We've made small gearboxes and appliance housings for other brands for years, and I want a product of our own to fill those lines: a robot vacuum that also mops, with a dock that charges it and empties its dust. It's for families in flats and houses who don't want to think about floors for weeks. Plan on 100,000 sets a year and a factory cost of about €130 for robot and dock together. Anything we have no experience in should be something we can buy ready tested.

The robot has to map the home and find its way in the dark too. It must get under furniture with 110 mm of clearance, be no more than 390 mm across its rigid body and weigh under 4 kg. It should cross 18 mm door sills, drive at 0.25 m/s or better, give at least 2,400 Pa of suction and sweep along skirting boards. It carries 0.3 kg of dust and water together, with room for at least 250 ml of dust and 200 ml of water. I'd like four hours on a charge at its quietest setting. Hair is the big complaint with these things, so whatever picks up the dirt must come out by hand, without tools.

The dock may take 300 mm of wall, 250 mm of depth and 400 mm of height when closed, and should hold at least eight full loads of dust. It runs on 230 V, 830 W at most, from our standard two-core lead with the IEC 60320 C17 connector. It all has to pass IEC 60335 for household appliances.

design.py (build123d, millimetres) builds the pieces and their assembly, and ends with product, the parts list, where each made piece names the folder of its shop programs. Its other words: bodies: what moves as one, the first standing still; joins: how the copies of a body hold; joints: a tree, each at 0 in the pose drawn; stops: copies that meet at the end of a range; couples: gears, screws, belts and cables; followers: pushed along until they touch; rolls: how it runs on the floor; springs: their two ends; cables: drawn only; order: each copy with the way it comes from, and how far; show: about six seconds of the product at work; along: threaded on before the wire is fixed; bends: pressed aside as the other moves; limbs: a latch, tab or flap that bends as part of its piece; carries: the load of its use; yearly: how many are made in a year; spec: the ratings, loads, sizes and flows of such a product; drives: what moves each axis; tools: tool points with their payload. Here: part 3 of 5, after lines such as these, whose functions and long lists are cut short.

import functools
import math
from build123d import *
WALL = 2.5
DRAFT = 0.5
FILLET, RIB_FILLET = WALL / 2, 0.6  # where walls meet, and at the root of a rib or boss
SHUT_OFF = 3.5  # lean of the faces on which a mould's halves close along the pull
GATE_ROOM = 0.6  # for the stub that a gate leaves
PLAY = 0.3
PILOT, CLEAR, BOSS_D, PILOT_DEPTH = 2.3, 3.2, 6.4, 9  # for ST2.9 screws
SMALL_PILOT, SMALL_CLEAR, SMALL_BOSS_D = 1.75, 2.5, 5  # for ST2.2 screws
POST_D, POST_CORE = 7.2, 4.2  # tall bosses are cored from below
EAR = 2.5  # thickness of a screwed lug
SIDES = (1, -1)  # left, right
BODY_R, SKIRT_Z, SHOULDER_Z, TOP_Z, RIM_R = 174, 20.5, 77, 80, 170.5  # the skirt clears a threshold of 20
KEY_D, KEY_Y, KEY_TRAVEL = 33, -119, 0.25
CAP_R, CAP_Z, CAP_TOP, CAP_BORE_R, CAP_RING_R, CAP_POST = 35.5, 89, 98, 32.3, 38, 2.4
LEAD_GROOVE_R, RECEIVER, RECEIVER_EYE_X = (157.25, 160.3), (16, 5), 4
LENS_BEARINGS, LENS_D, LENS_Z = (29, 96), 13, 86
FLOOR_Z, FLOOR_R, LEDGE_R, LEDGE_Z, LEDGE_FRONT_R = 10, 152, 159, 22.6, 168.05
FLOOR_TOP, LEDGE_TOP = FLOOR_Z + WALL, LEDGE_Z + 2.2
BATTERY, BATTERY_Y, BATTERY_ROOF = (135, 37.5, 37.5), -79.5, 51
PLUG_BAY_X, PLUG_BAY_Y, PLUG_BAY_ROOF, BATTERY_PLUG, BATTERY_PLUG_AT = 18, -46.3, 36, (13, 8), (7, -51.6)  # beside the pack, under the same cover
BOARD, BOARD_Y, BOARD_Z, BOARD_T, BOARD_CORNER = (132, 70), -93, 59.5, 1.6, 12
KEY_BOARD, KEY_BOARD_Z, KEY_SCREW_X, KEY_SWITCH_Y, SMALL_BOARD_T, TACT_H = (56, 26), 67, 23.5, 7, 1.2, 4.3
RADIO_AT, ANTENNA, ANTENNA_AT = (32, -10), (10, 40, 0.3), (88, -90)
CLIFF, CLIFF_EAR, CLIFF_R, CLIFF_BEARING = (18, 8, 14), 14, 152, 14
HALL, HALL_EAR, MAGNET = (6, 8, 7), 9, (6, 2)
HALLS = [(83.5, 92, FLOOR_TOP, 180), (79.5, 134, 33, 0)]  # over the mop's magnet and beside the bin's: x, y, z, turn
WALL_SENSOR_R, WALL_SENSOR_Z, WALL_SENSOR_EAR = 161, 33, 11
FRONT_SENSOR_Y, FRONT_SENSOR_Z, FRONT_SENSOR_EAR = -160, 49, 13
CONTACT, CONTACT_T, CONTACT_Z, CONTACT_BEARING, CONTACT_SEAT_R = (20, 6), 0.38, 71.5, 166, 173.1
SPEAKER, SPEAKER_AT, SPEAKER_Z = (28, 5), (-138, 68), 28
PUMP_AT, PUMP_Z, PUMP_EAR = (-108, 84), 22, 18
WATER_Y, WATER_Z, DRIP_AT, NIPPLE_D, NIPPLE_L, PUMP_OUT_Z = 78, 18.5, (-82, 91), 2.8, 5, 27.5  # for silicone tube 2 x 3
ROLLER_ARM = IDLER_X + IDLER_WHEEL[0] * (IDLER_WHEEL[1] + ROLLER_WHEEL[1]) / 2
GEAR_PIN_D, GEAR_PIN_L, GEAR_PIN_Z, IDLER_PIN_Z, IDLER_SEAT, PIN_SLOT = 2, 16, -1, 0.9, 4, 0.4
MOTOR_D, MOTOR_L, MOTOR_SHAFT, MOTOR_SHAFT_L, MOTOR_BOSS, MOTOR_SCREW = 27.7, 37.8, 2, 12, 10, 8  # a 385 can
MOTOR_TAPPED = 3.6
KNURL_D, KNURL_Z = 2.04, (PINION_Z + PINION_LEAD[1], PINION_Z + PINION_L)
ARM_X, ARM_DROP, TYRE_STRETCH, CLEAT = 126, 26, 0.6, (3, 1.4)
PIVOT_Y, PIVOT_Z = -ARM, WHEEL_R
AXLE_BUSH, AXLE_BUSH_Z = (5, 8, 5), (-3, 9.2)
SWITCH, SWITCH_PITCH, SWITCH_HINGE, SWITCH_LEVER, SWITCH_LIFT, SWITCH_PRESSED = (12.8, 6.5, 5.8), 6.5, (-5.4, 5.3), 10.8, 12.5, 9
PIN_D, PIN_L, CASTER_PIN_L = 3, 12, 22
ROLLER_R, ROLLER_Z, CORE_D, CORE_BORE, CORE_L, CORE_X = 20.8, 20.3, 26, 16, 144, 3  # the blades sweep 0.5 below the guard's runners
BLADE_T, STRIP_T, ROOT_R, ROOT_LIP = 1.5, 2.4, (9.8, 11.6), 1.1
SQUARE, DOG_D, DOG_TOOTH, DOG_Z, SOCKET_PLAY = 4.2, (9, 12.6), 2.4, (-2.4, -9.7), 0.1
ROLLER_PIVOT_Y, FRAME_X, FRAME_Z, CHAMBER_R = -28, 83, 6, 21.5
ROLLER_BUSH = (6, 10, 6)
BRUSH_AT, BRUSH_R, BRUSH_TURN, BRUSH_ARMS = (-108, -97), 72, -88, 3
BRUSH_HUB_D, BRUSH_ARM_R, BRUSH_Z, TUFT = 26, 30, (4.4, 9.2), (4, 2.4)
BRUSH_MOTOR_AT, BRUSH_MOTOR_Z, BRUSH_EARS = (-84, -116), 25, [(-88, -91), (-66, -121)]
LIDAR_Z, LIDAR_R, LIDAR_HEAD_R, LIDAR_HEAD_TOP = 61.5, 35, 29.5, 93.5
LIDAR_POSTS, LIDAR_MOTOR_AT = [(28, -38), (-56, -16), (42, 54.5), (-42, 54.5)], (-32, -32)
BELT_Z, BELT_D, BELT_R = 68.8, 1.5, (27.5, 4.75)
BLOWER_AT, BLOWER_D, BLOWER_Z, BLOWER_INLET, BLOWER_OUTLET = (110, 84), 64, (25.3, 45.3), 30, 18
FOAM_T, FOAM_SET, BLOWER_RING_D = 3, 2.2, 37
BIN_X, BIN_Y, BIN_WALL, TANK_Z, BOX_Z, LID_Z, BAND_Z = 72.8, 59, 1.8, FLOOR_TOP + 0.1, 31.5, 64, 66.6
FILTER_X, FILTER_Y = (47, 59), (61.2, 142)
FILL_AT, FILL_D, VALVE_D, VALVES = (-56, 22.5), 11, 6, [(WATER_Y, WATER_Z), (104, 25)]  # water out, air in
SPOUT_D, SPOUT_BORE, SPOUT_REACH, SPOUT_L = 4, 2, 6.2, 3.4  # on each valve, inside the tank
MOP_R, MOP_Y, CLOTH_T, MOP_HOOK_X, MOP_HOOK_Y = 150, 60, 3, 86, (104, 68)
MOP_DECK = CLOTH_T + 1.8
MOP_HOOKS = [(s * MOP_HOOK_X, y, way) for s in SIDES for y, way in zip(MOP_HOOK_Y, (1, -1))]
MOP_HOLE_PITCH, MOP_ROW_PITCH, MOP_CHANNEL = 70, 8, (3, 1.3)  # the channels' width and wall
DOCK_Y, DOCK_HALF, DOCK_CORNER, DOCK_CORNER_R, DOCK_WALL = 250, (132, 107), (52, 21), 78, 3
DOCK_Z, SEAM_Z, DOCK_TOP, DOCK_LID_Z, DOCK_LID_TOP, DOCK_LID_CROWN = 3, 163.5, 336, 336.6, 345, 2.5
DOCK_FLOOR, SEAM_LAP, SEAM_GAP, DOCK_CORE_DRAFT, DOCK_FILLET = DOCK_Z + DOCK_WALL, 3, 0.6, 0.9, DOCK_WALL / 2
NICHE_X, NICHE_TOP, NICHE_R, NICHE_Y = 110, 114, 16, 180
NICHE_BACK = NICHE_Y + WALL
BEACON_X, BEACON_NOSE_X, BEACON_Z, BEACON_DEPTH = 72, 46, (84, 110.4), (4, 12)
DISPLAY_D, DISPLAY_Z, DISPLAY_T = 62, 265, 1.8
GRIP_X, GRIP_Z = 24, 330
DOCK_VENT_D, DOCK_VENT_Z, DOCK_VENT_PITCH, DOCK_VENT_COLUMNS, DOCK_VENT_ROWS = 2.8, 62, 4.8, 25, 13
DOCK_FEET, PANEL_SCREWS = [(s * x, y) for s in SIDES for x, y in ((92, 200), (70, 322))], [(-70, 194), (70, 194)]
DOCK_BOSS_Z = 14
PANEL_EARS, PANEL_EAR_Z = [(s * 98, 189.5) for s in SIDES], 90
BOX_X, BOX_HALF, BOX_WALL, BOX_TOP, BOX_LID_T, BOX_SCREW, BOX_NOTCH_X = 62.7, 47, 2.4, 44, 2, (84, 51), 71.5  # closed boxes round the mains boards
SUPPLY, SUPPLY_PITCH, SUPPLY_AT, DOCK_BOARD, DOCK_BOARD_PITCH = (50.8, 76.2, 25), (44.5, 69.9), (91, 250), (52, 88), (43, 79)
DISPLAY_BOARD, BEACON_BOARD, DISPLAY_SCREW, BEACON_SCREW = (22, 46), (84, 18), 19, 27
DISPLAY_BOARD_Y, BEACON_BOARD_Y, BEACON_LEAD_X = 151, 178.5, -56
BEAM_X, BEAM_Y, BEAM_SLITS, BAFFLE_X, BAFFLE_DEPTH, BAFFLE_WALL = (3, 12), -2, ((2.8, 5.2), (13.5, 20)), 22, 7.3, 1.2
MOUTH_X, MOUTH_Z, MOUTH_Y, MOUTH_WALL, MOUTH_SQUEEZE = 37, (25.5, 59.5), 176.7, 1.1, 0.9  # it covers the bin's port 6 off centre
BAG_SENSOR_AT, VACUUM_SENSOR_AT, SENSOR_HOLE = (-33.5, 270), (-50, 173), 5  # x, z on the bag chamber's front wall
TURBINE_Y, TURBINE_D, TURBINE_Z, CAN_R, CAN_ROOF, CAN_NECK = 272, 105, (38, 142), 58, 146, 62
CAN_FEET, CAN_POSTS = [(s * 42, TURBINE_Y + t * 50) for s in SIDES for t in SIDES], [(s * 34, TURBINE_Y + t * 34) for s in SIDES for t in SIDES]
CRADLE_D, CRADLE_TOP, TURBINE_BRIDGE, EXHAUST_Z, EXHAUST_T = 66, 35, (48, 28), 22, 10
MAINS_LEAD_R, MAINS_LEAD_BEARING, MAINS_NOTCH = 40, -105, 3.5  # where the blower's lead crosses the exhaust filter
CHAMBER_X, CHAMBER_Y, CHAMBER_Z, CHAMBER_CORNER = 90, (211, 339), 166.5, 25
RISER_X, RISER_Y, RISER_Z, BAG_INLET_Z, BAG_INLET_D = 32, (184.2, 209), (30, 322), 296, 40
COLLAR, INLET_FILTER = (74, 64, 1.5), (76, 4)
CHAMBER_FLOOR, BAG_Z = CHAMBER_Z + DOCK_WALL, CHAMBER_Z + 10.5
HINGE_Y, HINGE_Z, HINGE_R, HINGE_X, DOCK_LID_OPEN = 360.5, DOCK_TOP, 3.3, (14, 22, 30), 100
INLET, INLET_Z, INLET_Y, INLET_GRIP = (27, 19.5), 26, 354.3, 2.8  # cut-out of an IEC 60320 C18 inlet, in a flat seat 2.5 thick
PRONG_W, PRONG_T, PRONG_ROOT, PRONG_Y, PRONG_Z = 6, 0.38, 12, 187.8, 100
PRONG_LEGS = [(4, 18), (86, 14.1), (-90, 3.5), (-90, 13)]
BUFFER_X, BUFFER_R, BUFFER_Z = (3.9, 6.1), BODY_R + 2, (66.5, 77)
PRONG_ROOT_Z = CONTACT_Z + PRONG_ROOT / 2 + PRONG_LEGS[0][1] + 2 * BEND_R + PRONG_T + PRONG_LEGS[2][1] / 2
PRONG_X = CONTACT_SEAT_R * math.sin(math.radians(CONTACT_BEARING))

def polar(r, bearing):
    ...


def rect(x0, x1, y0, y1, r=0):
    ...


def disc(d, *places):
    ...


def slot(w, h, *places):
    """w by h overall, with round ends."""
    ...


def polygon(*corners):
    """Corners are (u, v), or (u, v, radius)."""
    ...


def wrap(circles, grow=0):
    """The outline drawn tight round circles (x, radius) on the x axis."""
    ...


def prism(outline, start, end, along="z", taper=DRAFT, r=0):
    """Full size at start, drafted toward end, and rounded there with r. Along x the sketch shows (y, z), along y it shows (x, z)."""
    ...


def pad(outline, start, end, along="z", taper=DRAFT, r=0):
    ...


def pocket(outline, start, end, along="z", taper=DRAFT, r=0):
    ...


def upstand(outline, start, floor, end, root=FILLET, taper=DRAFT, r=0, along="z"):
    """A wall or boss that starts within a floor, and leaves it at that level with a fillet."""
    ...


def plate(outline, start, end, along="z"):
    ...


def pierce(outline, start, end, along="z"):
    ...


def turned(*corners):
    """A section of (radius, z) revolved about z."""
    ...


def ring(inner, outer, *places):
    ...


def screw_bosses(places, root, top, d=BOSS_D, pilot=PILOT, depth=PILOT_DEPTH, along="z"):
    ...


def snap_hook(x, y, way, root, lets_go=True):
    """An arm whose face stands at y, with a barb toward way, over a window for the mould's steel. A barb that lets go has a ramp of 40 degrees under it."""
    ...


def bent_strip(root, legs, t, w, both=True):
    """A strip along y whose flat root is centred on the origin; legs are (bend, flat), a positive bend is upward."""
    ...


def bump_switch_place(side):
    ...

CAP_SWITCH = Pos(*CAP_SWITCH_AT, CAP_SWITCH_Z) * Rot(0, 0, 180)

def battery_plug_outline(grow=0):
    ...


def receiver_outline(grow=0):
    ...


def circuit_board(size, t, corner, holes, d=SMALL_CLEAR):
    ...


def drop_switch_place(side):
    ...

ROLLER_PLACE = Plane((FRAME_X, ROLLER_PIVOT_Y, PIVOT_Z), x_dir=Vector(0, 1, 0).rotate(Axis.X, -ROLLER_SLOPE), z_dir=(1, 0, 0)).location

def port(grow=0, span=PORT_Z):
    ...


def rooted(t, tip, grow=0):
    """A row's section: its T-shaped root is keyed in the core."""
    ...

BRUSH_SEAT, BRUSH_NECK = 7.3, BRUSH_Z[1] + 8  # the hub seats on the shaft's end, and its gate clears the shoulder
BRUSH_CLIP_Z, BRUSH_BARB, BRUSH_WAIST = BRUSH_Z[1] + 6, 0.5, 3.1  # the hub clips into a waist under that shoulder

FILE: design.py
def make_fill_plug():
    r = FILL_D / 2
    with BuildPart() as plug:
        add(turned((0, -1.6), (r + 2, -1.6), (r + 2, 0), (r + 0.2, 0), (r + 0.2, 3.5), (r - 0.6, 5), (r - 2, 5), (r - 1.8, 0), (0, 0)))
        plate(slot(7, 13, (0, -7)), -1.6, 0)  # pull tab
    return plug.part


def make_water_coupling():
    """Its face seals round the tank's valve; its bore grips the barbed connector of the pump's tube."""
    with BuildPart() as block:
        plate(rect(-5, 5, FLOOR_TOP - WATER_Z, 5), 0, 5)
        plate(disc(6.5), 5, 10)
        pierce(disc(NIPPLE_D - 0.4), 0, 10)
    return block.part


def mop_outline(grow=0):
    with BuildSketch() as outline:
        add(disc(2 * (MOP_R + grow)) & rect(-BODY_R, BODY_R, MOP_Y - grow, BODY_R))
        fillet(outline.vertices().group_by(Axis.Y)[0], 8 + grow)
    return outline.sketch


def mop_channels(width):
    """From the drip to the middle, then forked twice: the four ways to the holes are equally long."""
    (x, y), r, pitch = DRIP_AT, width / 2, MOP_HOLE_PITCH
    run = lambda x0, x1, y0, y1: rect(min(x0, x1) - r, max(x0, x1) + r, min(y0, y1) - r, max(y0, y1) + r)
    middle, last = y - MOP_ROW_PITCH, y - 2 * MOP_ROW_PITCH
    forks = [way for s in SIDES for way in (run(s * pitch, s * pitch, middle, last), run(s * pitch / 2, s * pitch * 1.5, last, last))]
    return run(x, 0, y, y) + run(0, 0, y, middle) + run(-pitch, pitch, middle, middle) + forks


def make_mop_plate():
    deck, (width, wall), magnet = MOP_DECK, MOP_CHANNEL, HALLS[0][:2]
    with BuildPart() as mop:
        pad(mop_outline(), CLOTH_T, FLOOR_Z)
        pocket(mop_outline(-1.6), FLOOR_Z, deck, r=0.9)
        pad(mop_channels(width + 2 * wall) - mop_channels(width), deck, FLOOR_Z)
        pierce(disc(1.5, *[(k * MOP_HOLE_PITCH, DRIP_AT[1] - 2 * MOP_ROW_PITCH) for k in (-1.5, -0.5, 0.5, 1.5)]), CLOTH_T, deck)
        pad(disc(MAGNET[0] + 3, magnet), deck, FLOOR_Z)
        pierce(disc(MAGNET[0] + 0.06, magnet), FLOOR_Z, FLOOR_Z - MAGNET[1] - 0.2)
        pocket(disc(MAGNET[0] - 1.6, magnet), FLOOR_Z - MAGNET[1] - 0.2, deck)
        for hook in MOP_HOOKS:
            snap_hook(*hook, deck)
    return mop.part


# ---------------------------------------------------------------- dock

def dock_outline(grow=0):
    """An oval of eight arcs."""
    (a, b), (cx, cy), rc = DOCK_HALF, DOCK_CORNER, DOCK_CORNER_R
    front, side = (cx ** 2 + (b - cy) ** 2 - rc ** 2) / (2 * (b - cy - rc)), (cy ** 2 + (a - cx) ** 2 - rc ** 2) / (2 * (a - cx - rc))
    corner = Vector(cx, cy)
    p, q = (corner + (corner - centre).normalized() * (rc + grow) for centre in (Vector(0, b - front), Vector(a - side, 0)))
    m = corner + ((p + q) / 2 - corner).normalized() * (rc + grow)
    at = lambda v, s, t: (s * v.X, DOCK_Y + t * v.Y)
    with BuildSketch() as outline:
        with BuildLine():
            for s in SIDES:
                ThreePointArc(at(p, -1, s), (0, DOCK_Y + s * (b + grow)), at(p, 1, s))
                ThreePointArc(at(q, s, -1), (s * (a + grow), DOCK_Y), at(q, s, 1))
                for t in SIDES:
                    ThreePointArc(at(p, s, t), at(m, s, t), at(q, s, t))
        make_face()
    return outline.sketch


def dock_lean(z):
    """The tower widens upward by its draft."""
    return (z - SEAM_Z) * math.tan(math.radians(DRAFT))


def tower(inset, low, high):
    return prism(dock_outline(dock_lean(high) - inset), high, low)


def dock_room():
    """The lower shell's inside: more draft than outside, since the shell shrinks onto its core."""
    top = SEAM_Z + SEAM_LAP
    return prism(dock_outline(dock_lean(top) - DOCK_WALL), top, DOCK_FLOOR, taper=DOCK_CORE_DRAFT, r=DOCK_FILLET)


def niche(inset=0):
    x, top = NICHE_X - inset, NICHE_TOP - inset
    return prism(polygon((-x, -5), (x, -5), (x, top, NICHE_R - inset), (-x, top, NICHE_R - inset)), DOCK_Y - DOCK_HALF[1] - 3, NICHE_BACK, "y")


def dock_vents():
    """Staggered holes in the left wall."""
    places = [Pos(DOCK_Y + (i - DOCK_VENT_COLUMNS // 2) * DOCK_VENT_PITCH, DOCK_VENT_Z + k * 5) * Rot(0, 0, 90) for i in range(DOCK_VENT_COLUMNS) for k in range(DOCK_VENT_ROWS) if (i + k) % 2]
    return prism(disc(DOCK_VENT_D, *places), DOCK_HALF[0] + 1, 110, "x", 0.7)


def corners(pitch, x=0, y=0):
    return [(x + s * pitch[0] / 2, y + t * pitch[1] / 2) for s in SIDES for t in SIDES]


SUPPLY_SCREWS, DOCK_BOARD_SCREWS = corners(SUPPLY_PITCH, *SUPPLY_AT), corners(DOCK_BOARD_PITCH, -SUPPLY_AT[0], SUPPLY_AT[1])
TURBINE_AT, DOCK_BACK, DOCK_FRONT = (0, TURBINE_Y), DOCK_Y + DOCK_HALF[1], DOCK_Y - DOCK_HALF[1]


BOX_SCREWS = corners((2 * BOX_SCREW[0], 2 * BOX_SCREW[1]), 0, DOCK_Y)


def inlet_seat():
    return prism(rect(-INLET[0] / 2 - 3, INLET[0] / 2 + 3, INLET_Z - INLET[1] / 2 - 3, INLET_Z + INLET[1] / 2 + 3, 2), DOCK_BACK, INLET_Y, "y", 3)


def board_box(side, grow=0):
    return rect(side * (BOX_X - grow), side * 150, DOCK_Y - BOX_HALF - grow, DOCK_Y + BOX_HALF + grow)


def make_dock_lower_shell(vented=True):
    within = tower(DOCK_WALL / 2, DOCK_Z, SEAM_Z)
    with BuildPart() as shell:
        add(tower(0, DOCK_Z, SEAM_Z))
        fillet(shell.edges().group_by(Axis.Z)[0], 1.5)
        plate(dock_outline(-DOCK_WALL / 2 - 0.1), SEAM_Z, SEAM_Z + SEAM_LAP)
        add(dock_room(), mode=Mode.SUBTRACT)
        add(niche(), mode=Mode.SUBTRACT)
        screw_bosses(SUPPLY_SCREWS + DOCK_BOARD_SCREWS + CAN_FEET + PANEL_SCREWS, DOCK_FLOOR, DOCK_BOSS_Z)
        pad(ring(CRADLE_D - 4.8, CRADLE_D, TURBINE_AT), DOCK_FLOOR, CRADLE_TOP)  # the blower's cradle
        for side in SIDES:  # ribs astride the blower's bridge
            y = TURBINE_Y + side * (TURBINE_BRIDGE[1] / 2 + 1.1)
            pad(rect(-28, 28, y - 1, y + 1), DOCK_FLOOR, CRADLE_TOP)
        with Locations(TURBINE_AT):
            with PolarLocations(0, 6):
                add(prism(rect(CRADLE_D / 2 - 1, CAN_R - 5, -0.8, 0.8), DOCK_FLOOR, EXHAUST_Z))
        for side in SIDES:  # they back the duct's foot against the mouth
            ramp = polygon((RISER_Y[1] - 1, DOCK_FLOOR), (RISER_Y[1] + 8, DOCK_FLOOR), (RISER_Y[1] + 8, 52), (RISER_Y[1] + 3, 52), (RISER_Y[1] - 1, 42))
            add(prism(rect(side * 18.7, side * 21.3, RISER_Y[1] - 0.1, RISER_Y[1] + 7.5), DOCK_FLOOR, 52) & prism(ramp, -30, 30, "x", 0))
        for side, notch in zip(SIDES, (5, 14)):  # walls keep the exhaust off the mains boards; the leads lie in notches under the lids
            add(prism(board_box(side, BOX_WALL) - board_box(side), DOCK_FLOOR, BOX_TOP) & within)
            pocket(rect(side * BOX_NOTCH_X - notch / 2, side * BOX_NOTCH_X + notch / 2, DOCK_Y - BOX_HALF - 4, DOCK_Y + BOX_HALF + 4), BOX_TOP, BOX_TOP - 4.5)
        for x, y in PANEL_EARS:  # posts that hold the top of the recess panel, webbed to the boxes
            pad(rect(x - 1.2, x + 1.2, y, DOCK_Y - BOX_HALF - 1), DOCK_FLOOR, BOX_TOP - 2)
        for places, top, d, core in ((BOX_SCREWS, BOX_TOP, POST_D, POST_CORE), (PANEL_EARS, PANEL_EAR_Z, 10.4, 7)):
            screw_bosses(places, DOCK_FLOOR, top, d)
            pocket(disc(core, *places), DOCK_Z, top - PILOT_DEPTH - 1.5)
        add(inlet_seat(), mode=Mode.SUBTRACT)
        pierce(rect(-INLET[0] / 2, INLET[0] / 2, INLET_Z - INLET[1] / 2, INLET_Z + INLET[1] / 2), DOCK_BACK - 8, DOCK_BACK, "y")
        if vented:
            holes = dock_vents()
            add([holes, holes.mirror(Plane.YZ)], mode=Mode.SUBTRACT)
    return shell.part


def make_board_lid():
    """Drawn about the dock's axis; turned round, it fits the other side."""
    x, y = BOX_SCREW
    inside = dock_lean(SEAM_Z + SEAM_LAP) - DOCK_WALL - (SEAM_Z + SEAM_LAP - BOX_TOP) * math.tan(math.radians(DOCK_CORE_DRAFT))
    with BuildPart() as lid:
        plate(Pos(0, -DOCK_Y) * (board_box(1, BOX_WALL) & dock_outline(inside - PLAY)) + slot(9, 2 * y + 9, (x, 0)), 0, BOX_LID_T)
        pierce(disc(CLEAR, (x, y), (x, -y)), 0, BOX_LID_T)
    return lid.part


def grip_outline(grow=0):
    return polygon((-GRIP_X - grow, DOCK_TOP), (2 - GRIP_X - grow, GRIP_Z - grow, 3), (GRIP_X - 2 + grow, GRIP_Z - grow, 3), (GRIP_X + grow, DOCK_TOP))


def hinge_notch():
    return prism(rect(-HINGE_X[2] - 0.8, HINGE_X[2] + 0.8, DOCK_BACK - 8, DOCK_BACK + 30), DOCK_TOP, HINGE_Z - HINGE_R - 0.4, taper=SHUT_OFF)


def make_dock_upper_shell():
    with BuildPart() as shell:
        add(tower(0, SEAM_Z + SEAM_GAP, DOCK_TOP))
        add(tower(DOCK_WALL, SEAM_Z, DOCK_TOP), mode=Mode.SUBTRACT)
        pierce(dock_outline(-DOCK_WALL / 2 + 0.05), SEAM_Z, SEAM_Z + SEAM_LAP)
        pierce(dock_outline(dock_lean(DOCK_TOP) - DOCK_WALL / 2), DOCK_TOP - DOCK_WALL, DOCK_TOP)  # seat of the bag chamber
        pierce(grip_outline(), DOCK_FRONT - 3, DOCK_FRONT + 6, "y")
        add(hinge_notch(), mode=Mode.SUBTRACT)
        add(prism(disc(DISPLAY_D + 0.3, (0, DISPLAY_Z)), DOCK_FRONT - 3, DOCK_FRONT + 6, "y", 0) - tower(DISPLAY_T, SEAM_Z, DOCK_TOP), mode=Mode.SUBTRACT)
        pierce(disc(DISPLAY_D - 7, (0, DISPLAY_Z)), DOCK_FRONT - 3, DOCK_FRONT + 6, "y")
    return shell.part


DISPLAY_SCREWS = [(0, DISPLAY_Z + s * DISPLAY_SCREW) for s in SIDES]
BEACON_MID = sum(BEACON_Z) / 2
BEACON_SCREWS = [(s * BEACON_SCREW, BEACON_MID) for s in SIDES]


def make_display_lens():
    with BuildPart() as lens:
        plate(disc(DISPLAY_D, (0, DISPLAY_Z)), DOCK_FRONT - 3, DOCK_FRONT + 6, "y")
        add(tower(DISPLAY_T, SEAM_Z, DOCK_TOP), mode=Mode.SUBTRACT)
        screw_bosses(DISPLAY_SCREWS, DOCK_FRONT - 1, DISPLAY_BOARD_Y, SMALL_BOSS_D, SMALL_PILOT, 7, "y")
        add(tower(0, SEAM_Z, DOCK_TOP), mode=Mode.INTERSECT)
    return lens.part


def make_display_board():
    return circuit_board(DISPLAY_BOARD, SMALL_BOARD_T, 3, [(0, s * DISPLAY_SCREW) for s in SIDES])


def make_beacon_board():
    return circuit_board(BEACON_BOARD, SMALL_BOARD_T, 2, [(s * BEACON_SCREW, 0) for s in SIDES])


def make_dock_board():
    return circuit_board(DOCK_BOARD, BOARD_T, 3, corners(DOCK_BOARD_PITCH), CLEAR)


def make_beacon_baffle():
    """Black, with a cell and a slit for each lamp. The inner two beams overlap by 2 degrees each way, which marks the centre line; the outer two say left and right."""
    w, h, t = BAFFLE_X, BEACON_BOARD[1] / 2, BAFFLE_WALL
    divider = sum(BEAM_X) / 2
    with BuildPart() as baffle:
        pad(rect(-w, w, -h, h, 2), 0, BAFFLE_DEPTH)
        plate(slot(2 * BEACON_SCREW + 7, 7), 0, t)
        pierce(disc(SMALL_CLEAR, (BEACON_SCREW, 0), (-BEACON_SCREW, 0)), 0, t)
        for side in SIDES:
            for (x0, x1), (start, end) in zip(((t / 2, divider - t / 2), (divider + t / 2, w - t)), BEAM_SLITS):
                pocket(rect(side * x0, side * x1, t - h, h - t, 0.8), 0, BAFFLE_DEPTH - t, r=t / 2)
                pierce(rect(side * start, side * end, t + 0.7 - h, BEAM_Y + 3), BAFFLE_DEPTH - t, BAFFLE_DEPTH)
    return baffle.part


def mouth_outline(grow=0):
    return rect(-MOUTH_X - grow, MOUTH_X + grow, MOUTH_Z[0] - grow, MOUTH_Z[1] + grow, 3 + grow)


PRONG_SCREWS = [(s * PRONG_X, PRONG_Z) for s in SIDES]
PANEL_LUGS = [(PANEL_SCREWS, DOCK_BOSS_Z), (PANEL_EARS, PANEL_EAR_Z)]


def make_recess_panel():
    with BuildPart() as panel:
        add(niche(0.2) & tower(1, DOCK_Z, SEAM_Z))
        x, top = NICHE_X - 0.2 - WALL, NICHE_TOP - 0.2 - WALL
        recess = polygon((-x - 4, -5), (x + 4, -5), (x + 4, top, NICHE_R + 2), (-x - 4, top, NICHE_R + 2))
        pocket(recess, DOCK_FRONT - 3, NICHE_Y, "y", r=FILLET)
        pocket(recess & rect(-BEACON_X - 1, BEACON_X + 1, BEACON_Z[0], NICHE_TOP), DOCK_FRONT - 3, NICHE_Y, "y", r=RIB_FILLET)  # tighter over the beacon's window
        for places, z in PANEL_LUGS:  # screwed down at the foot and near the top
            for x, y in places:
                add(upstand(rect(x - 6, x + 6, z - 0.1, z + EAR + 0.1), NICHE_BACK - 0.5, NICHE_BACK, y + 5, along="y"))
            pierce(disc(CLEAR, *places), z - 1, z + 4)
        pierce(port(2.3) + slot(14, 7, (BEACON_LEAD_X, BEACON_MID)), NICHE_Y, NICHE_BACK, "y")
        screw_bosses(PRONG_SCREWS, NICHE_BACK, PRONG_Y, SMALL_BOSS_D, SMALL_PILOT, 6.6, "y")
        plate(disc(SMALL_BOSS_D, *BEACON_SCREWS), NICHE_Y, BEACON_BOARD_Y, "y")
        pierce(disc(SMALL_PILOT, *BEACON_SCREWS), BEACON_BOARD_Y, NICHE_BACK, "y")
        for side in SIDES:  # a buffer on each side of a contact stops robot, foot or finger before it is overbent
            for x0, x1 in ((PRONG_X - BUFFER_X[1], PRONG_X - BUFFER_X[0]), (PRONG_X + BUFFER_X[0], PRONG_X + BUFFER_X[1])):
                add(upstand(rect(side * x0, side * x1, *BUFFER_Z), NICHE_Y + 0.5, NICHE_Y, math.sqrt(BUFFER_R ** 2 - x0 ** 2), RIB_FILLET, along="y"))
            pierce(rect(side * PRONG_X - PRONG_W / 2 - 0.4, side * PRONG_X + PRONG_W / 2 + 0.4, CONTACT_Z - 5, CONTACT_Z + 5), NICHE_Y, NICHE_BACK, "y")
    return panel.part


def make_beacon_window():
    """An upright nose between two wings that slope out toward their foot."""
    def body(inset, r=0):
        (low, high), (top, nose) = BEACON_Z, (NICHE_Y - depth + inset for depth in BEACON_DEPTH)
        outline = lambda x: rect(inset - x, x - inset, low + inset, high - inset, 3 - inset)
        with BuildPart() as form:
            pad(outline(BEACON_X), NICHE_Y, nose, "y", 2)
            add(prism(polygon((NICHE_Y, low), (nose + 1, low), (top, high), (NICHE_Y, high)), -BEACON_X, BEACON_X, "x", 0), mode=Mode.INTERSECT)
            if r:
                fillet(min(form.faces(), key=lambda face: face.normal_at().Y).edges(), r)
            pad(outline(BEACON_NOSE_X), NICHE_Y, nose, "y", 2, r)
        return form.part
    with BuildPart() as cover:
        add(body(0))
        add(body(1.5, 0.75), mode=Mode.SUBTRACT)
    return cover.part


def make_dock_mouth():
    """A suction cup: its lip follows the curve of the robot's rear wall and floats on a thin back, which the vacuum draws toward the robot."""
    with BuildPart() as mouth:
        pad(mouth_outline(MOUTH_WALL), MOUTH_Y, BODY_R - 8, "y")
        pocket(mouth_outline(-0.1), BODY_R - 8, MOUTH_Y - MOUTH_WALL, "y")
        plate(port(3.5), MOUTH_Y, NICHE_Y, "y")
        plate(port(2.5), NICHE_Y, RISER_Y[0] + 0.2, "y")
        pierce(port(0.5), BODY_R - 8, RISER_Y[0] + 1, "y")
        pierce(disc(2 * (BODY_R - MOUTH_SQUEEZE)), SKIRT_Z, TOP_Z)
    return mouth.part


def make_dock_contact():
    """As the docked robot holds it; free, it stands 2 further out."""
    with BuildPart() as prong:
        add(bent_strip(PRONG_ROOT, PRONG_LEGS, PRONG_T, PRONG_W, both=False))
        pierce(disc(SMALL_CLEAR, (0, PRONG_ROOT_Z - PRONG_Z)), 0, PRONG_T)
    return prong.part


def riser_outline(grow=0):
    return rect(-RISER_X - grow, RISER_X + grow, RISER_Z[0] - grow, RISER_Z[1] + grow, 8 + grow)


def make_dock_duct():
    """Carries the dirt from the mouth up to the bag."""
    front, back = RISER_Y[0] + 2, RISER_Y[1]
    with BuildPart() as duct:
        pad(riser_outline(), front, back, "y", r=3)
        pocket(riser_outline(-2), front, back - 2, "y", r=1)
        pad(disc(BAG_INLET_D + 4, (0, BAG_INLET_Z)), back, CHAMBER_Y[0] + 2.4, "y")
        pocket(disc(BAG_INLET_D, (0, BAG_INLET_Z)), back - 2, CHAMBER_Y[0] + 3, "y")
    return duct.part


def make_duct_cover():
    with BuildPart() as cover:
        pad(riser_outline(), RISER_Y[0] + 2, RISER_Y[0], "y", taper=2)
        plate(riser_outline(-2.15) - riser_outline(-3.75), RISER_Y[0] + 2, RISER_Y[0] + 4, "y")
        pierce(port(0.5), RISER_Y[0], RISER_Y[0] + 2, "y")
    return cover.part


def make_motor_housing():
    """Clamps the dock's blower, carries the bag chamber and lets the air out at its foot."""
    roof = CAN_ROOF + WALL
    with BuildPart() as can:
        pad(disc(2 * CAN_R), DOCK_BOSS_Z, roof)
        feet, posts = ([(x, y - TURBINE_Y) for x, y in places] for places in (CAN_FEET, CAN_POSTS))
        for x, y in feet:
            plate(Rot(0, 0, math.degrees(math.atan2(y, x))) * rect(CAN_R - 4, math.hypot(x, y) + 4.5, -6, 6, 3), DOCK_BOSS_Z, DOCK_BOSS_Z + EAR)
        pocket(disc(2 * (CAN_R - WALL)), DOCK_BOSS_Z, CAN_ROOF)
        pierce(disc(CLEAR, *feet), DOCK_BOSS_Z, DOCK_BOSS_Z + EAR)
        pad(disc(CAN_NECK), roof, CHAMBER_Z - FOAM_SET)
        pocket(disc(CAN_NECK - 5), CAN_ROOF, CHAMBER_Z)
        screw_bosses(posts, roof, CHAMBER_Z, POST_D, depth=CHAMBER_Z - roof)
    return can.part


def flat_ring(inner, outer, t):
    with BuildPart() as blank:
        plate(ring(inner, outer), 0, t)
    return blank.part


def make_motor_seal():
    return flat_ring(CAN_NECK - 4, TURBINE_D - 15, CAN_ROOF - TURBINE_Z[1] + 2)


def make_motor_cushion():
    """Its slot takes the blower's starting torque."""
    with BuildPart() as cushion:
        plate(disc(CRADLE_D + 4) - slot(*TURBINE_BRIDGE), 0, TURBINE_Z[0] - CRADLE_TOP)
    return cushion.part


def make_exhaust_filter():
    """Its notch grips the blower's lead."""
    notch = Rot(0, 0, MAINS_LEAD_BEARING) * slot(MAINS_NOTCH, MAINS_LEAD_R + MAINS_NOTCH, (0, -MAINS_LEAD_R / 2))
    with BuildPart() as foam:
        plate(ring(CRADLE_D - 2.5, 2 * (CAN_R - WALL)) - notch, 0, EXHAUST_T)
    return foam.part


def make_chamber_seal():
    return flat_ring(CAN_NECK - 8, CAN_NECK + 4, FOAM_T)


def make_inlet_filter():
    with BuildPart() as foam:
        plate(disc(INLET_FILTER[0]), 0, INLET_FILTER[1])
    return foam.part


def chamber_outline(grow=0):
    return rect(-CHAMBER_X - grow, CHAMBER_X + grow, CHAMBER_Y[0] - grow, CHAMBER_Y[1] + grow, CHAMBER_CORNER + grow)


def chamber_front(z):
    """The inner face of the bag chamber's front wall."""
    return CHAMBER_Y[0] + (DOCK_TOP - z) * math.tan(math.radians(DRAFT)) + DOCK_WALL

def make_bag_chamber():
    """Its flange clamps the upper shell down."""
    flange, floor = DOCK_TOP - DOCK_WALL, CHAMBER_FLOOR
    with BuildPart() as tub:
        plate(dock_outline(dock_lean(DOCK_TOP) - DOCK_WALL / 2 - 0.15), flange, DOCK_TOP)
        add(upstand(chamber_outline(), DOCK_TOP, flange, CHAMBER_Z, DOCK_FILLET, r=DOCK_FILLET + DOCK_WALL))
        pocket(chamber_outline(-DOCK_WALL), DOCK_TOP, floor, r=DOCK_FILLET)
        add(prism(rect(-GRIP_X - 2, GRIP_X + 2, DOCK_FRONT - 5, DOCK_FRONT + 11, 2), flange, GRIP_Z - 2) & tower(DOCK_WALL + 0.15, SEAM_Z, DOCK_TOP))
        pierce(grip_outline(), DOCK_FRONT - 3, DOCK_FRONT + 9, "y")  # finger grip under the lid
        for side in SIDES:  # hinge lugs
            plate(disc(2 * HINGE_R, (HINGE_Y, HINGE_Z)) + rect(HINGE_Y - 10, HINGE_Y, flange, DOCK_TOP), side * (HINGE_X[1] + PLAY), side * HINGE_X[2], "x")
        pierce(disc(PIN_D - 0.04, (HINGE_Y, HINGE_Z)), -HINGE_X[2], HINGE_X[2], "x")
        pierce(disc(BAG_INLET_D + 4.1, (0, BAG_INLET_Z)), CHAMBER_Y[0] - 1, chamber_front(BAG_INLET_Z) + 1, "y")
        pierce(disc(SENSOR_HOLE, BAG_SENSOR_AT, VACUUM_SENSOR_AT), CHAMBER_Y[0] - 1, chamber_front(CHAMBER_FLOOR) + 1, "y")
        pierce(disc(CLEAR, *CAN_POSTS), CHAMBER_Z, floor)
        plate(ring(INLET_FILTER[0] - 0.5, INLET_FILTER[0] + 2.5, TURBINE_AT), floor, floor + INLET_FILTER[1])  # seat of the filter
        for side in SIDES:  # the bag stands on these ribs, and the air passes under it
            for y in (-35, -12, 12, 35):
                add(upstand(rect(side * 42, side * 80, TURBINE_Y + y - 0.9, TURBINE_Y + y + 0.9), floor - 0.5, floor, BAG_Z, RIB_FILLET))
        for x in range(-21, 22, 6):  # grille over the blower
            pierce(slot(4, round(2 * math.sqrt(26 ** 2 - x * x)), (x, TURBINE_Y)), CHAMBER_Z, floor)
    return tub.part


RAIL_DEPTH = FOAM_SET + COLLAR[2]
BAG_INLET = Pos(0, chamber_front(BAG_INLET_Z), BAG_INLET_Z) * Rot(DRAFT - 90, 0, 0) * Rot(0, 0, 180)


def make_bag_seal():
    return flat_ring(BAG_INLET_D + 4.5, BAG_INLET_D + 12, FOAM_T)


def make_bag_holder():
    """Rails that press the bag's collar on its seal."""
    w, h, _ = COLLAR
    rails = lambda grow, top: rect(-w / 2 - grow, w / 2 + grow, -h / 2 - grow, top, 1)
    with BuildPart() as holder:
        pad(rails(2.4, h / 2 - 10) - rect(-w / 2 - PLAY, w / 2 + PLAY, -h / 2, h), RAIL_DEPTH, 0)
        plate(rails(2.4, h / 2 - 10) - rails(-5, h), RAIL_DEPTH, RAIL_DEPTH + 1.8)
    return holder.part


def make_dock_lid():
    sphere = DOCK_HALF[0] ** 2 / (2 * DOCK_LID_CROWN)

    def crown(top):
        with BuildPart() as dome:
            with BuildSketch(Plane.XZ):
                with BuildLine():
                    rim = (150, top - sphere + math.sqrt(sphere ** 2 - 150 ** 2))
                    RadiusArc((0, top), rim, sphere)
                    Polyline(rim, (150, DOCK_TOP), (0, DOCK_TOP), (0, top))
                make_face()
            revolve()
        return Pos(0, DOCK_Y) * dome.part

    knuckle = disc(2 * HINGE_R) + polygon((-HINGE_R, -0.9), (6.5, -0.9), (6.5, 2), (1.5, 3.8), (-3, 5.2), (-5.5, 5.2), (-5.5, 0.6), (-HINGE_R, 0.6))
    with BuildPart() as lid:
        add(prism(dock_outline(dock_lean(DOCK_TOP)), DOCK_LID_Z, DOCK_LID_TOP + 1, taper=2) & crown(DOCK_LID_TOP))
        fillet(lid.faces().sort_by(Axis.Z)[-1].edges(), 1.5)
        room = prism(dock_outline(dock_lean(DOCK_TOP) - DOCK_WALL), DOCK_LID_Z, DOCK_LID_TOP, taper=2) & crown(DOCK_LID_TOP - DOCK_WALL)
        add(room - prism(chamber_outline(3) - chamber_outline(1), DOCK_LID_TOP, DOCK_TOP + FOAM_SET), mode=Mode.SUBTRACT)  # the rib bears on the gasket
        plate(Pos(HINGE_Y, HINGE_Z) * knuckle, -HINGE_X[1], HINGE_X[1], "x")  # its tail stops the open lid, and a push then rocks the whole dock
        for side in SIDES:
            pierce(disc(2 * HINGE_R + 0.8, (HINGE_Y, HINGE_Z)), side * HINGE_X[1], side * (HINGE_X[2] + 0.6), "x")
            pierce(disc(PIN_D + 0.2, (HINGE_Y, HINGE_Z)), side * HINGE_X[0], side * HINGE_X[1], "x")
            for x in (2.3, 6.9, 11.5):  # cored to the wall's thickness
                pocket(rect(side * x - 1, side * x + 1, HINGE_Y - 4, HINGE_Y + 3), HINGE_Z - HINGE_R, HINGE_Z + 2)
            for x in (4.6, 18):  # gussets
                pad(rect(side * x - 0.9, side * x + 0.9, CHAMBER_Y[1] + 5.5, DOCK_BACK - 1.5), DOCK_LID_TOP - DOCK_WALL - 1, DOCK_LID_Z + 0.4)
    return lid.part


def make_lid_gasket():
    with BuildPart() as foam:
        plate(chamber_outline(5) - chamber_outline(-1), 0, FOAM_T)
    return foam.part



def cross_recess(top, size):
    pocket(rect(-size, size, -0.35, 0.35) + rect(-0.35, 0.35, -size, size), top, top - size * 0.8, taper=0)


def pan_screw(d, length, head, high, tip):
    with BuildPart() as screw:
        add(turned((0, -length), (tip[0] / 2, -length), (d / 2, tip[1] - length), (d / 2, 0), (head / 2, 0), (head / 2, high, high / 2), (0, high)))
        cross_recess(high, head / 4)
    return screw.part


def make_screw():
    return pan_screw(2.9, 9.5, 5.5, 2.4, (0.6, 2.3))


def make_small_screw():
    return pan_screw(2.2, 6.5, 4.2, 1.8, (0.4, 1.8))


def make_motor_screw():
    return pan_screw(2.5, 5, 5, 2.1, (1.9, 0.3))


def make_weight_screw():
    return pan_screw(2.9, 19, 5.5, 2.4, (0.6, 2.3))


def make_cheek_screw():
    return pan_screw(2.2, 9.5, 4.2, 1.8, (0.4, 1.8))


def make_turret_screw():
    return pan_screw(2.2, 6.5, 6.5, 1.7, (0.4, 1.8))


def make_switch_screw():
    return pan_screw(1.9, 9.5, 3.6, 1.4, (0.4, 1.4))


def countersunk_screw(d, length, head):
    with BuildPart() as screw:
        add(turned((0, -length), (d / 10, -length), (d / 2, 0.8 * d - length), (d / 2, (d - head) / 2 - 0.1), (head / 2, -0.1), (0, -0.1)))
        cross_recess(0, head / 4)
    return screw.part


def make_flat_screw():
    return countersunk_screw(2.9, 9.5, 5.5)


def make_strip_screw():
    return countersunk_screw(2.2, 6.5, 3.8)


def dowel(d, length):
    with BuildPart() as pin:
        plate(disc(d), 0, length)
        chamfer(pin.edges().filter_by(GeomType.CIRCLE), d / 10)
    return pin.part


def make_gear_pin():
    return dowel(GEAR_PIN_D, GEAR_PIN_L)


def make_pin():
    return dowel(PIN_D, PIN_L)


def make_caster_pin():
    return dowel(PIN_D, CASTER_PIN_L)


def make_axle_bush():
    return flat_ring(*AXLE_BUSH)


def make_roller_bush():
    return flat_ring(*ROLLER_BUSH)


def can_motor(encoder):
    with BuildPart() as motor:
        add(turned((0, 2), (MOTOR_BOSS / 2, 2), (MOTOR_BOSS / 2, 0), (MOTOR_D / 2, 0, 0.9), (MOTOR_D / 2, 5.5 - MOTOR_L), (MOTOR_D / 2 - 0.5, 5.5 - MOTOR_L), (MOTOR_D / 2 - 0.5, -MOTOR_L), (5, -MOTOR_L), (5, -MOTOR_L - 2.5), (0, -MOTOR_L - 2.5)))
        for side in SIDES:
            plate(rect(side * 9 - 0.2, side * 9 + 0.2, -1.4, 1.4), -MOTOR_L, -MOTOR_L - 5)  # terminals
        if encoder:
            plate(disc(MOTOR_D - 2), -MOTOR_L - 2.5, -MOTOR_L - 3.7)  # Hall sensor board and its socket
            plate(rect(-6, 6, 8, 11.5), -MOTOR_L - 3.7, -MOTOR_L - 8)
        pierce(disc(2.5, (0, MOTOR_SCREW), (0, -MOTOR_SCREW)), 0, -MOTOR_TAPPED)
        pierce(disc(MOTOR_SHAFT + 0.06), 2, -MOTOR_L - 4)
    return motor.part


def make_wheel_motor():
    return can_motor(True)


def make_roller_motor():
    return can_motor(False)


def make_wheel_motor_shaft():
    with BuildPart() as shaft:
        plate(disc(MOTOR_SHAFT), MOTOR_SHAFT_L, -MOTOR_L - 4.2)
        plate(disc(KNURL_D), *KNURL_Z)
        plate(disc(14), -MOTOR_L - 4.2, -MOTOR_L - 7.2)  # eight-pole magnet
    return shaft.part


def make_roller_motor_shaft():
    with BuildPart() as shaft:
        plate(disc(MOTOR_SHAFT), MOTOR_SHAFT_L, -MOTOR_L - 2.5)
        plate(disc(KNURL_D), *KNURL_Z)
    return shaft.part


def make_brush_gearmotor():
    reach = math.dist(BRUSH_AT, BRUSH_MOTOR_AT)
    heading = math.degrees(math.atan2(BRUSH_MOTOR_AT[1] - BRUSH_AT[1], BRUSH_MOTOR_AT[0] - BRUSH_AT[0]))
    with BuildPart() as unit:
        plate(Pos(*BRUSH_AT) * Rot(0, 0, heading) * wrap([(0, 10.5), (reach, 13)]), BRUSH_MOTOR_Z, BRUSH_MOTOR_Z + 15)
        plate(disc(24.4, BRUSH_MOTOR_AT), BRUSH_MOTOR_Z + 15, BRUSH_MOTOR_Z + 46)
        for (x, y), (hub_x, _) in zip(BRUSH_EARS, (BRUSH_AT, BRUSH_MOTOR_AT)):
            plate(slot(abs(x - hub_x) + 8, 8, ((x + hub_x) / 2, y)), BRUSH_MOTOR_Z + 4, BRUSH_MOTOR_Z + 4 + EAR)
        pierce(disc(CLEAR, *BRUSH_EARS), BRUSH_MOTOR_Z, BRUSH_MOTOR_Z + 15)
        pierce(disc(7.1, BRUSH_AT), BRUSH_MOTOR_Z, BRUSH_MOTOR_Z + 12)
    return unit.part


def make_brush_shaft():
    with BuildPart() as shaft:
        plate(disc(7), BRUSH_NECK + GATE_ROOM, BRUSH_MOTOR_Z + 11.8)
        plate(disc(BRUSH_WAIST), BRUSH_CLIP_Z - 0.05, BRUSH_NECK + GATE_ROOM)
        plate(rect(-SQUARE / 2, SQUARE / 2, -SQUARE / 2, SQUARE / 2), BRUSH_SEAT, BRUSH_CLIP_Z - 0.05)
    return shaft.part


def make_tuft():
    """Nylon bristles, bent to the floor."""
    low, high, root = BRUSH_Z[0], BRUSH_Z[0] + TUFT[1], BRUSH_HUB_D / 2 + 1
    with BuildPart() as tuft:
        plate(polygon((root, low), (BRUSH_ARM_R + 6, low, 20), (BRUSH_R - 0.4, 0.1), (BRUSH_R, TUFT[1]), (BRUSH_ARM_R + 6, high, 20), (root, high)), -TUFT[0] / 2, TUFT[0] / 2, "y")
    return tuft.part


def make_bristle_strip():
    with BuildPart() as strip:
        plate(rooted(STRIP_T, ROLLER_R), -CORE_L / 2, CORE_L / 2)
        for k in range(1, 24):  # gaps between the tufts
            pierce(rect(CORE_D / 2 + 1, ROLLER_R, -STRIP_T, STRIP_T), CORE_L * (k / 24 - 0.5) - 1, CORE_L * (k / 24 - 0.5) + 1)
    return strip.part


LIDAR_BEARING, LIDAR_BEARING_Z = (20, 32, 7), 67


def make_lidar_base():
    with BuildPart() as base:
        plate(disc(2 * LIDAR_R), LIDAR_Z, LIDAR_Z + 4.5)
        for (x, y), w, t in [(p, 8, EAR) for p in LIDAR_POSTS] + [(LIDAR_MOTOR_AT, 27, 4.5)]:
            plate(Rot(0, 0, math.degrees(math.atan2(y, x))) * slot(math.hypot(x, y) + w, w, (math.hypot(x, y) / 2, 0)), LIDAR_Z, LIDAR_Z + t)
        plate(disc(24.4, LIDAR_MOTOR_AT), LIDAR_Z, LIDAR_Z - 12.5)  # its 300-size motor
        plate(ring(12, LIDAR_BEARING[0]), LIDAR_Z + 4.5, LIDAR_BEARING_Z + LIDAR_BEARING[2])  # hollow for the coils and the optical link
        plate(ring(12, LIDAR_BEARING[0] + 3), LIDAR_Z + 4.5, LIDAR_BEARING_Z)
        pierce(disc(CLEAR, *LIDAR_POSTS), LIDAR_Z, LIDAR_Z + EAR)
        pierce(disc(2.06, LIDAR_MOTOR_AT), LIDAR_Z - 10, LIDAR_Z + 5)
    return base.part


def make_lidar_inner_ring():
    return flat_ring(LIDAR_BEARING[0], 25.9, LIDAR_BEARING[2])


def make_lidar_outer_ring():
    return flat_ring(26, LIDAR_BEARING[1], LIDAR_BEARING[2])


def belt_groove(r):
    """A pulley's rim, as corners of its section from below."""
    root = r - BELT_D / 2
    return [(r + 0.5, BELT_Z - 1.8), (r + 0.5, BELT_Z - 1.2), (root, BELT_Z - 0.8), (root, BELT_Z + 0.8), (r + 0.5, BELT_Z + 1.2), (r + 0.5, BELT_Z + 1.8)]


def make_lidar_head():
    seat = LIDAR_BEARING_Z + LIDAR_BEARING[2]
    with BuildPart() as head:
        add(turned((LIDAR_BEARING[1] / 2, LIDAR_BEARING_Z), *belt_groove(BELT_R[0]), (LIDAR_HEAD_R, BELT_Z + 3), (LIDAR_HEAD_R, LIDAR_HEAD_TOP, 1.5), (0, LIDAR_HEAD_TOP), (0, seat + 2), (14, seat + 2), (14, seat), (LIDAR_BEARING[1] / 2, seat)))
        for bearing in LENS_BEARINGS:
            with Locations(Rot(0, 0, bearing)):
                add(prism(disc(LENS_D, (0, LENS_Z)), 5 - LIDAR_HEAD_R, -LIDAR_HEAD_R - 1, "y", 0), mode=Mode.SUBTRACT)
    return head.part


def make_lidar_lens():
    with BuildPart() as lens:
        plate(disc(LENS_D, (0, LENS_Z)), 5 - LIDAR_HEAD_R, -LIDAR_HEAD_R, "y")
        add(prism(disc(2 * LIDAR_HEAD_R - 0.6), TOP_Z - 5, CAP_TOP, taper=0), mode=Mode.INTERSECT)
    return lens.part


def make_lidar_pulley():
    with BuildPart() as pulley:
        add(turned((0, LIDAR_Z - 9.8), (1, LIDAR_Z - 9.8), (1, BELT_Z - 1.8), *belt_groove(BELT_R[1]), (0, BELT_Z + 1.8)))
    return pulley.part


def make_lidar_belt():
    circles = list(zip((0, math.hypot(*LIDAR_MOTOR_AT)), BELT_R))
    with BuildPart() as belt:
        plate(wrap(circles, BELT_D / 2) - wrap(circles, -BELT_D / 2), BELT_Z - BELT_D / 2, BELT_Z + BELT_D / 2)
        fillet(belt.edges().filter_by(Plane.XY), BELT_D / 2 - 0.15)
    return belt.part


def make_blower():
    (low, high), r = BLOWER_Z, BLOWER_D / 2
    with BuildPart() as case:
        plate(disc(BLOWER_D) + rect(0, r + 12, -r, BLOWER_OUTLET - r), low, high)
        plate(disc(BLOWER_INLET), low, low - 6.5)  # the motor and its driver
        pierce(disc(BLOWER_D - 3) + rect(0, r + 13, 1.5 - r, BLOWER_OUTLET - 1.5 - r), low + 1.5, high - 1.5)
        pierce(disc(BLOWER_INLET), high - 2, high)
        pierce(disc(3.06), low - 5, low + 2)
    return case.part


def impeller(d, eye, low, high, shaft, blades):
    with BuildPart() as wheel:
        plate(disc(d), low, low + 1.2)
        plate(disc(shaft[0]), shaft[1], low + 4)
        with PolarLocations(eye / 2 + 1, blades):
            add(prism(Rot(0, 0, 50) * rect(0, (d - eye) * 0.6, -0.4, 0.4), low + 1.2, high - 1, taper=0))
        plate(ring(eye, d), high - 1, high)
    return wheel.part


def make_impeller():
    return impeller(BLOWER_D - 10, BLOWER_INLET - 2, BLOWER_Z[0] + 1.8, BLOWER_Z[1] - 2.5, (3, BLOWER_Z[0] - 4.8), 9)


def make_battery():
    """Eight 18650 cells, four in series, in a sleeve."""
    with BuildPart() as pack:
        plate(rect(-BATTERY[1] / 2, BATTERY[1] / 2, 0, BATTERY[2], 9), -BATTERY[0] / 2, BATTERY[0] / 2, "x")
    return pack.part


def make_switch():
    length, high, t = SWITCH
    with BuildPart() as case:
        plate(rect(-length / 2, length / 2, -1.5, high - 1.5, 0.4), 0, t)
        for x in (-5.08, 0, 5.08):
            plate(rect(x - 0.25, x + 0.25, -1.5, -5), t / 2 - 0.6, t / 2 + 0.6)
        plate(disc(2, SWITCH_HINGE), 0, t)
        pierce(disc(2, (SWITCH_PITCH / 2, 0), (-SWITCH_PITCH / 2, 0)), 0, t)
        pierce(rect(-length, SWITCH_HINGE[0] + 2, high - 1.9, high), t / 2 - 1.7, t / 2 + 1.7)
        pierce(disc(1.06, SWITCH_HINGE), 0, t)
    return case.part


def make_switch_lever():
    with BuildPart() as lever:
        plate(disc(1), 0.2, SWITCH[2] - 0.2)
        plate(rect(0, SWITCH_LEVER, -0.15, 0.15), SWITCH[2] / 2 - 1.6, SWITCH[2] / 2 + 1.6)
    return lever.part


def make_tact_switch():
    with BuildPart() as case:
        plate(rect(-3, 3, -3, 3), 0, 3.5)
        pierce(disc(3.6), 2.2 - KEY_TRAVEL, 3.5)
    return case.part


def make_tact_plunger():
    with BuildPart() as plunger:
        plate(disc(3.5), 2.2, TACT_H)
    return plunger.part


def make_cliff_sensor():
    length, w, high = CLIFF
    with BuildPart() as sensor:
        plate(rect(-length / 2, length / 2, -w / 2, w / 2, 1), 0, high)
        plate(slot(CLIFF_EAR + 6, 6, (CLIFF_EAR / 2, 0)), high - 2, high)
        pierce(disc(SMALL_CLEAR, (CLIFF_EAR, 0)), 0, high)
        pierce(disc(5, (-4, 0), (4, 0)), 0, 1.5)
    return sensor.part


def make_wall_sensor():
    with BuildPart() as sensor:
        plate(rect(-6, 6, -4, 4, 1), 0, 28)
        plate(slot(WALL_SENSOR_EAR + 6, 6, (WALL_SENSOR_EAR / 2, 0)), 0, 2)
        pierce(disc(SMALL_CLEAR, (WALL_SENSOR_EAR, 0)), 0, 2)
    return sensor.part


def make_front_sensor():
    with BuildPart() as sensor:
        plate(rect(-17, 17, -4.5, 5, 1), 0, 15)
        plate(slot(8, FRONT_SENSOR_EAR + 8, (0, FRONT_SENSOR_EAR / 2)), 0, EAR)
        pierce(disc(CLEAR, (0, FRONT_SENSOR_EAR)), 0, EAR)
        pierce(disc(6, (-11, 8), (0, 8), (11, 8)), -4.5, -3, "y")
    return sensor.part


def make_dock_receiver():
    """Two eyes at the ends of two tubes: each sees one side of the centre line."""
    with BuildPart() as receiver:
        plate(Pos(0, -CONTACT_Z - 0.5) * receiver_outline(0.6), -6, 0, "y")
        plate(Pos(0, -CONTACT_Z - 0.5) * receiver_outline(-0.03), 0, WALL, "y")
        pierce(slot(6, 3, (RECEIVER_EYE_X, 0), (-RECEIVER_EYE_X, 0)), WALL, -3, "y")
    return receiver.part


def make_hall_sensor():
    w, length, high = HALL
    with BuildPart() as sensor:
        plate(rect(-w / 2, w / 2, -length / 2, length / 2, 0.5), 0, high)
        plate(slot(w, HALL_EAR + w, (0, HALL_EAR / 2)), high - 2, high)
        pierce(disc(SMALL_CLEAR, (0, HALL_EAR)), 0, high)
    return sensor.part


def make_magnet():
    return dowel(*MAGNET)


def wall_plug(body):
    """A sensor whose nose goes through the bag chamber's wall."""
    with BuildPart() as sensor:
        plate(rect(-12, 4, -4, 4, 1), -2, 0, "y")
        plate(body, -6, -2, "y")
        plate(disc(SENSOR_HOLE - 0.06), 0, DOCK_WALL - 0.2, "y")
        pierce(disc(2), DOCK_WALL, 0, "y")
    return sensor.part


def make_bag_sensor():
    return wall_plug(rect(-11, -3, -3, 3))


def make_vacuum_sensor():
    return wall_plug(rect(-11, 3, -3.5, 3.5))


def make_antenna():
    w, length, t = ANTENNA
    with BuildPart() as film:
        plate(rect(-w / 2, w / 2, -length / 2, length / 2, 1), -t, 0)
    return film.part


def make_battery_plug():
    """The harness's socket with the pack's plug in it; its flange lies under the roof, its wings over it."""
    w, d = BATTERY_PLUG[0] / 2, BATTERY_PLUG[1] / 2
    with BuildPart() as plug:
        plate(battery_plug_outline(), -13, 9)
        plate(rect(-w - 1.5, w + 1.5, -d, d), -1.5, 0)
        for side in SIDES:
            plate(polygon((side * (w - 1), WALL + 0.1), (side * (w + 0.6), WALL + 0.1), (side * (w - 1), 8.5)), -2, 2, "y")
        pierce(rect(1 - w, w - 1, 1.2 - d, d - 1.2), 9, 0)
    return plug.part


def make_tube_connector():
    r = NIPPLE_D / 2
    barb = [(r - 0.2, 0.5), (r - 0.2, 2.5), (r + 0.1, 2.5), (r - 0.3, NIPPLE_L + 0.5), (0.7, NIPPLE_L + 0.5)]
    with BuildPart() as connector:
        add(turned(*[(x, -z) for x, z in barb[::-1]], (2.2, -0.5), (2.2, 0.5), *barb))
    return connector.part


def make_speaker():
    r, high = SPEAKER[0] / 2, SPEAKER[1]
    with BuildPart() as speaker:
        add(turned((0, 2 - high), (7, 2 - high), (7, 0), (r, 0), (r, 2), (r - 1.5, 2), (5, 0.8), (0, 1.4)))
    return speaker.part


PUMP_PORTS = [(WATER_Y - PUMP_AT[1], WATER_Z), (DRIP_AT[1] - PUMP_AT[1], PUMP_OUT_Z)]


def make_pump():
    with BuildPart() as pump:
        plate(rect(-12, 12, -12, 12, 4), FLOOR_TOP + 2, PUMP_Z + 8)
        plate(slot(8, 2 * PUMP_EAR + 8), PUMP_Z, PUMP_Z + EAR)
        plate(disc(21), PUMP_Z + 8, PUMP_Z + 36)
        plate(disc(NIPPLE_D, *PUMP_PORTS), 11, 11 + NIPPLE_L, "x")
        pierce(disc(CLEAR, (0, PUMP_EAR), (0, -PUMP_EAR)), PUMP_Z, PUMP_Z + EAR)
    return pump.part


def make_tank_valve():
    """Its spout points down to the tank's floor where the water leaves, and up to the roof where the air comes in."""
    with BuildPart() as valve:
        add(turned((0, 3.4), (VALVE_D / 2 + 1, 3.4), (VALVE_D / 2 + 1, 1.9), (VALVE_D / 2 + 0.1, 1.9), (VALVE_D / 2 + 0.1, 0), (1.5, 0), (1.5, 2.8), (0, 2.8)))
        plate(disc(SPOUT_D + 1), 3.4, SPOUT_REACH + SPOUT_D / 2 + 0.3)
        plate(disc(SPOUT_D, (0, SPOUT_REACH)), 0, -SPOUT_L, "y")
        pierce(disc(SPOUT_BORE + 1), 3.4, SPOUT_REACH + SPOUT_BORE / 2 + 0.3)
        pierce(disc(SPOUT_BORE, (0, SPOUT_REACH)), 0, -SPOUT_L, "y")
    return valve.part


def make_filter():
    """Mesh, foam and HEPA pleats in a gasketed frame."""
    (x0, x1), (y0, y1), z0 = FILTER_X, FILTER_Y, BOX_Z + BIN_WALL
    with BuildPart() as cartridge:
        plate(rect(x0, x1, y0, y1), z0, LID_Z)
        pierce(rect(x0, x1, y0 - 1, y0 + 1.9), LID_Z - 3, LID_Z)
        for k in range(18):
            x, y = (x0, x1)[k % 2], y0 + 6.4 + 4 * k
            pierce(polygon((x, y - 3), (x, y + 3), ((x1 - 1.5, x0 + 1.5)[k % 2], y)), z0 + 2, LID_Z - 3.5)
    return cartridge.part


def make_mop_cloth():
    with BuildPart() as cloth:
        plate(mop_outline(2), 0, CLOTH_T)  # its pile of 4 as the floor presses it
    return cloth.part


TURBINE_FAN = 32


def make_dock_blower():
    (low, high), r = TURBINE_Z, TURBINE_D / 2
    fan = high - TURBINE_FAN
    with BuildPart() as motor:
        plate(slot(*TURBINE_BRIDGE), low, low - 6)  # carries the rear bearing
        add(turned((0, low), (36, low, 3), (36, fan - 8), (r, fan), (r, high, 5), (0, high)))
        pierce(disc(TURBINE_D - 2), fan + 8, high - 3)
        pierce(disc(36), high - 4, high)
        pierce(disc(8.06), low + 4, high)
        pierce(disc(14, *[polar(26, 60 * k) for k in range(6)]), low + 12, fan + 8)  # the air cools the windings
        for along in "xy":
            pierce(rect(-9, 9, low + 14, low + 34), -40, -20, along)
            pierce(rect(-9, 9, low + 14, low + 34), 20, 40, along)
    return motor.part


def make_dock_impeller():
    return impeller(TURBINE_D - 12, 36, TURBINE_Z[1] - TURBINE_FAN + 14, TURBINE_Z[1] - 4, (8, TURBINE_Z[0] + 4.2), 9)


def make_power_supply():
    w, length, high = SUPPLY
    with BuildPart() as supply:
        plate(rect(-w / 2, w / 2, -length / 2, length / 2), 0, BOARD_T)
        pierce(disc(CLEAR, *corners(SUPPLY_PITCH)), 0, BOARD_T)
        plate(rect(-13, 13, -12, 10), BOARD_T, high - 3)  # transformer, capacitors and plugs
        plate(disc(14, (-8, 21)) + disc(10, (9, -21), (-7, -21)), BOARD_T, high)
        plate(rect(-6, 6, 31, 37) + rect(-6, 6, -37, -31), BOARD_T, 11)
    return supply.part


def make_mains_inlet():
    (w, h), wall = (INLET[0] / 2, INLET[1] / 2), -INLET_GRIP
    with BuildPart() as inlet:
        plate(rect(-w - 2, w + 2, -h - 2, h + 2, 1.5), 0, 2.5, "y")
        plate(rect(0.1 - w, w - 0.1, 0.1 - h, h - 0.1), 0, -15, "y")
        for side in SIDES:  # snap wings
            plate(polygon((wall, side * (h - 1)), (wall, side * (h + 0.5)), (wall - 6, side * (h - 1))), -5, 5, "x")
        pierce(polygon((-12, -8), (12, -8), (12, 3), (7, 8), (-7, 8), (-12, 3)), 2.5, -13, "y")
        for side in SIDES:
            plate(rect(side * 7 - 1, side * 7 + 1, -4, 0), -19, -1, "y")
    return inlet.part


def make_dust_bag():
    """3 litres, with a card collar that slides down the rails."""
    (w, h, t), front = COLLAR, chamber_front(BAG_INLET_Z) + FOAM_SET
    sack = lambda inset: prism(rect(4.5 - CHAMBER_X + inset, CHAMBER_X - 4.5 - inset, front + t + 2.6 + inset, CHAMBER_Y[1] - 4.5 - inset, CHAMBER_CORNER - inset), BAG_Z + inset, DOCK_TOP - 1 - inset, taper=0)
    with BuildPart() as bag:
        add(sack(0))
        with Locations(BAG_INLET):
            add(prism(rect(-w / 2, w / 2, -h / 2, h / 2), FOAM_SET, RAIL_DEPTH, taper=0))
        plate(disc(BAG_INLET_D + 8, (0, BAG_INLET_Z)), front + t / 2, front + t + 3, "y")
        add(sack(0.8), mode=Mode.SUBTRACT)
        pierce(disc(BAG_INLET_D, (0, BAG_INLET_Z)), front - 1, front + 10, "y")
    return bag.part


def make_foot():
    with BuildPart() as foot:
        plate(disc(10), 0, -DOCK_Z)
    return foot.part


# ---------------------------------------------------------------- places

FLIP, TO_FRONT, TO_REAR = Rot(180, 0, 0), Rot(90, 0, 0), Rot(-90, 0, 0)  # where a piece's +z then points: down, -y, +y
ARMS = [Plane((s * ARM_X, PIVOT_Y, PIVOT_Z), x_dir=(0, 1, 0), z_dir=(s, 0, 0)).location for s in SIDES]
GEARBOXES = ARMS + [ROLLER_PLACE]
ROLLER_AXIS = ROLLER_PLACE * Pos(ROLLER_ARM, 0, CORE_X - FRAME_X)
BRUSH_PLACE = Pos(*BRUSH_AT) * Rot(0, 0, BRUSH_TURN)
SWITCHES = [bump_switch_place(s) for s in SIDES] + [drop_switch_place(s) for s in SIDES] + [CAP_SWITCH]
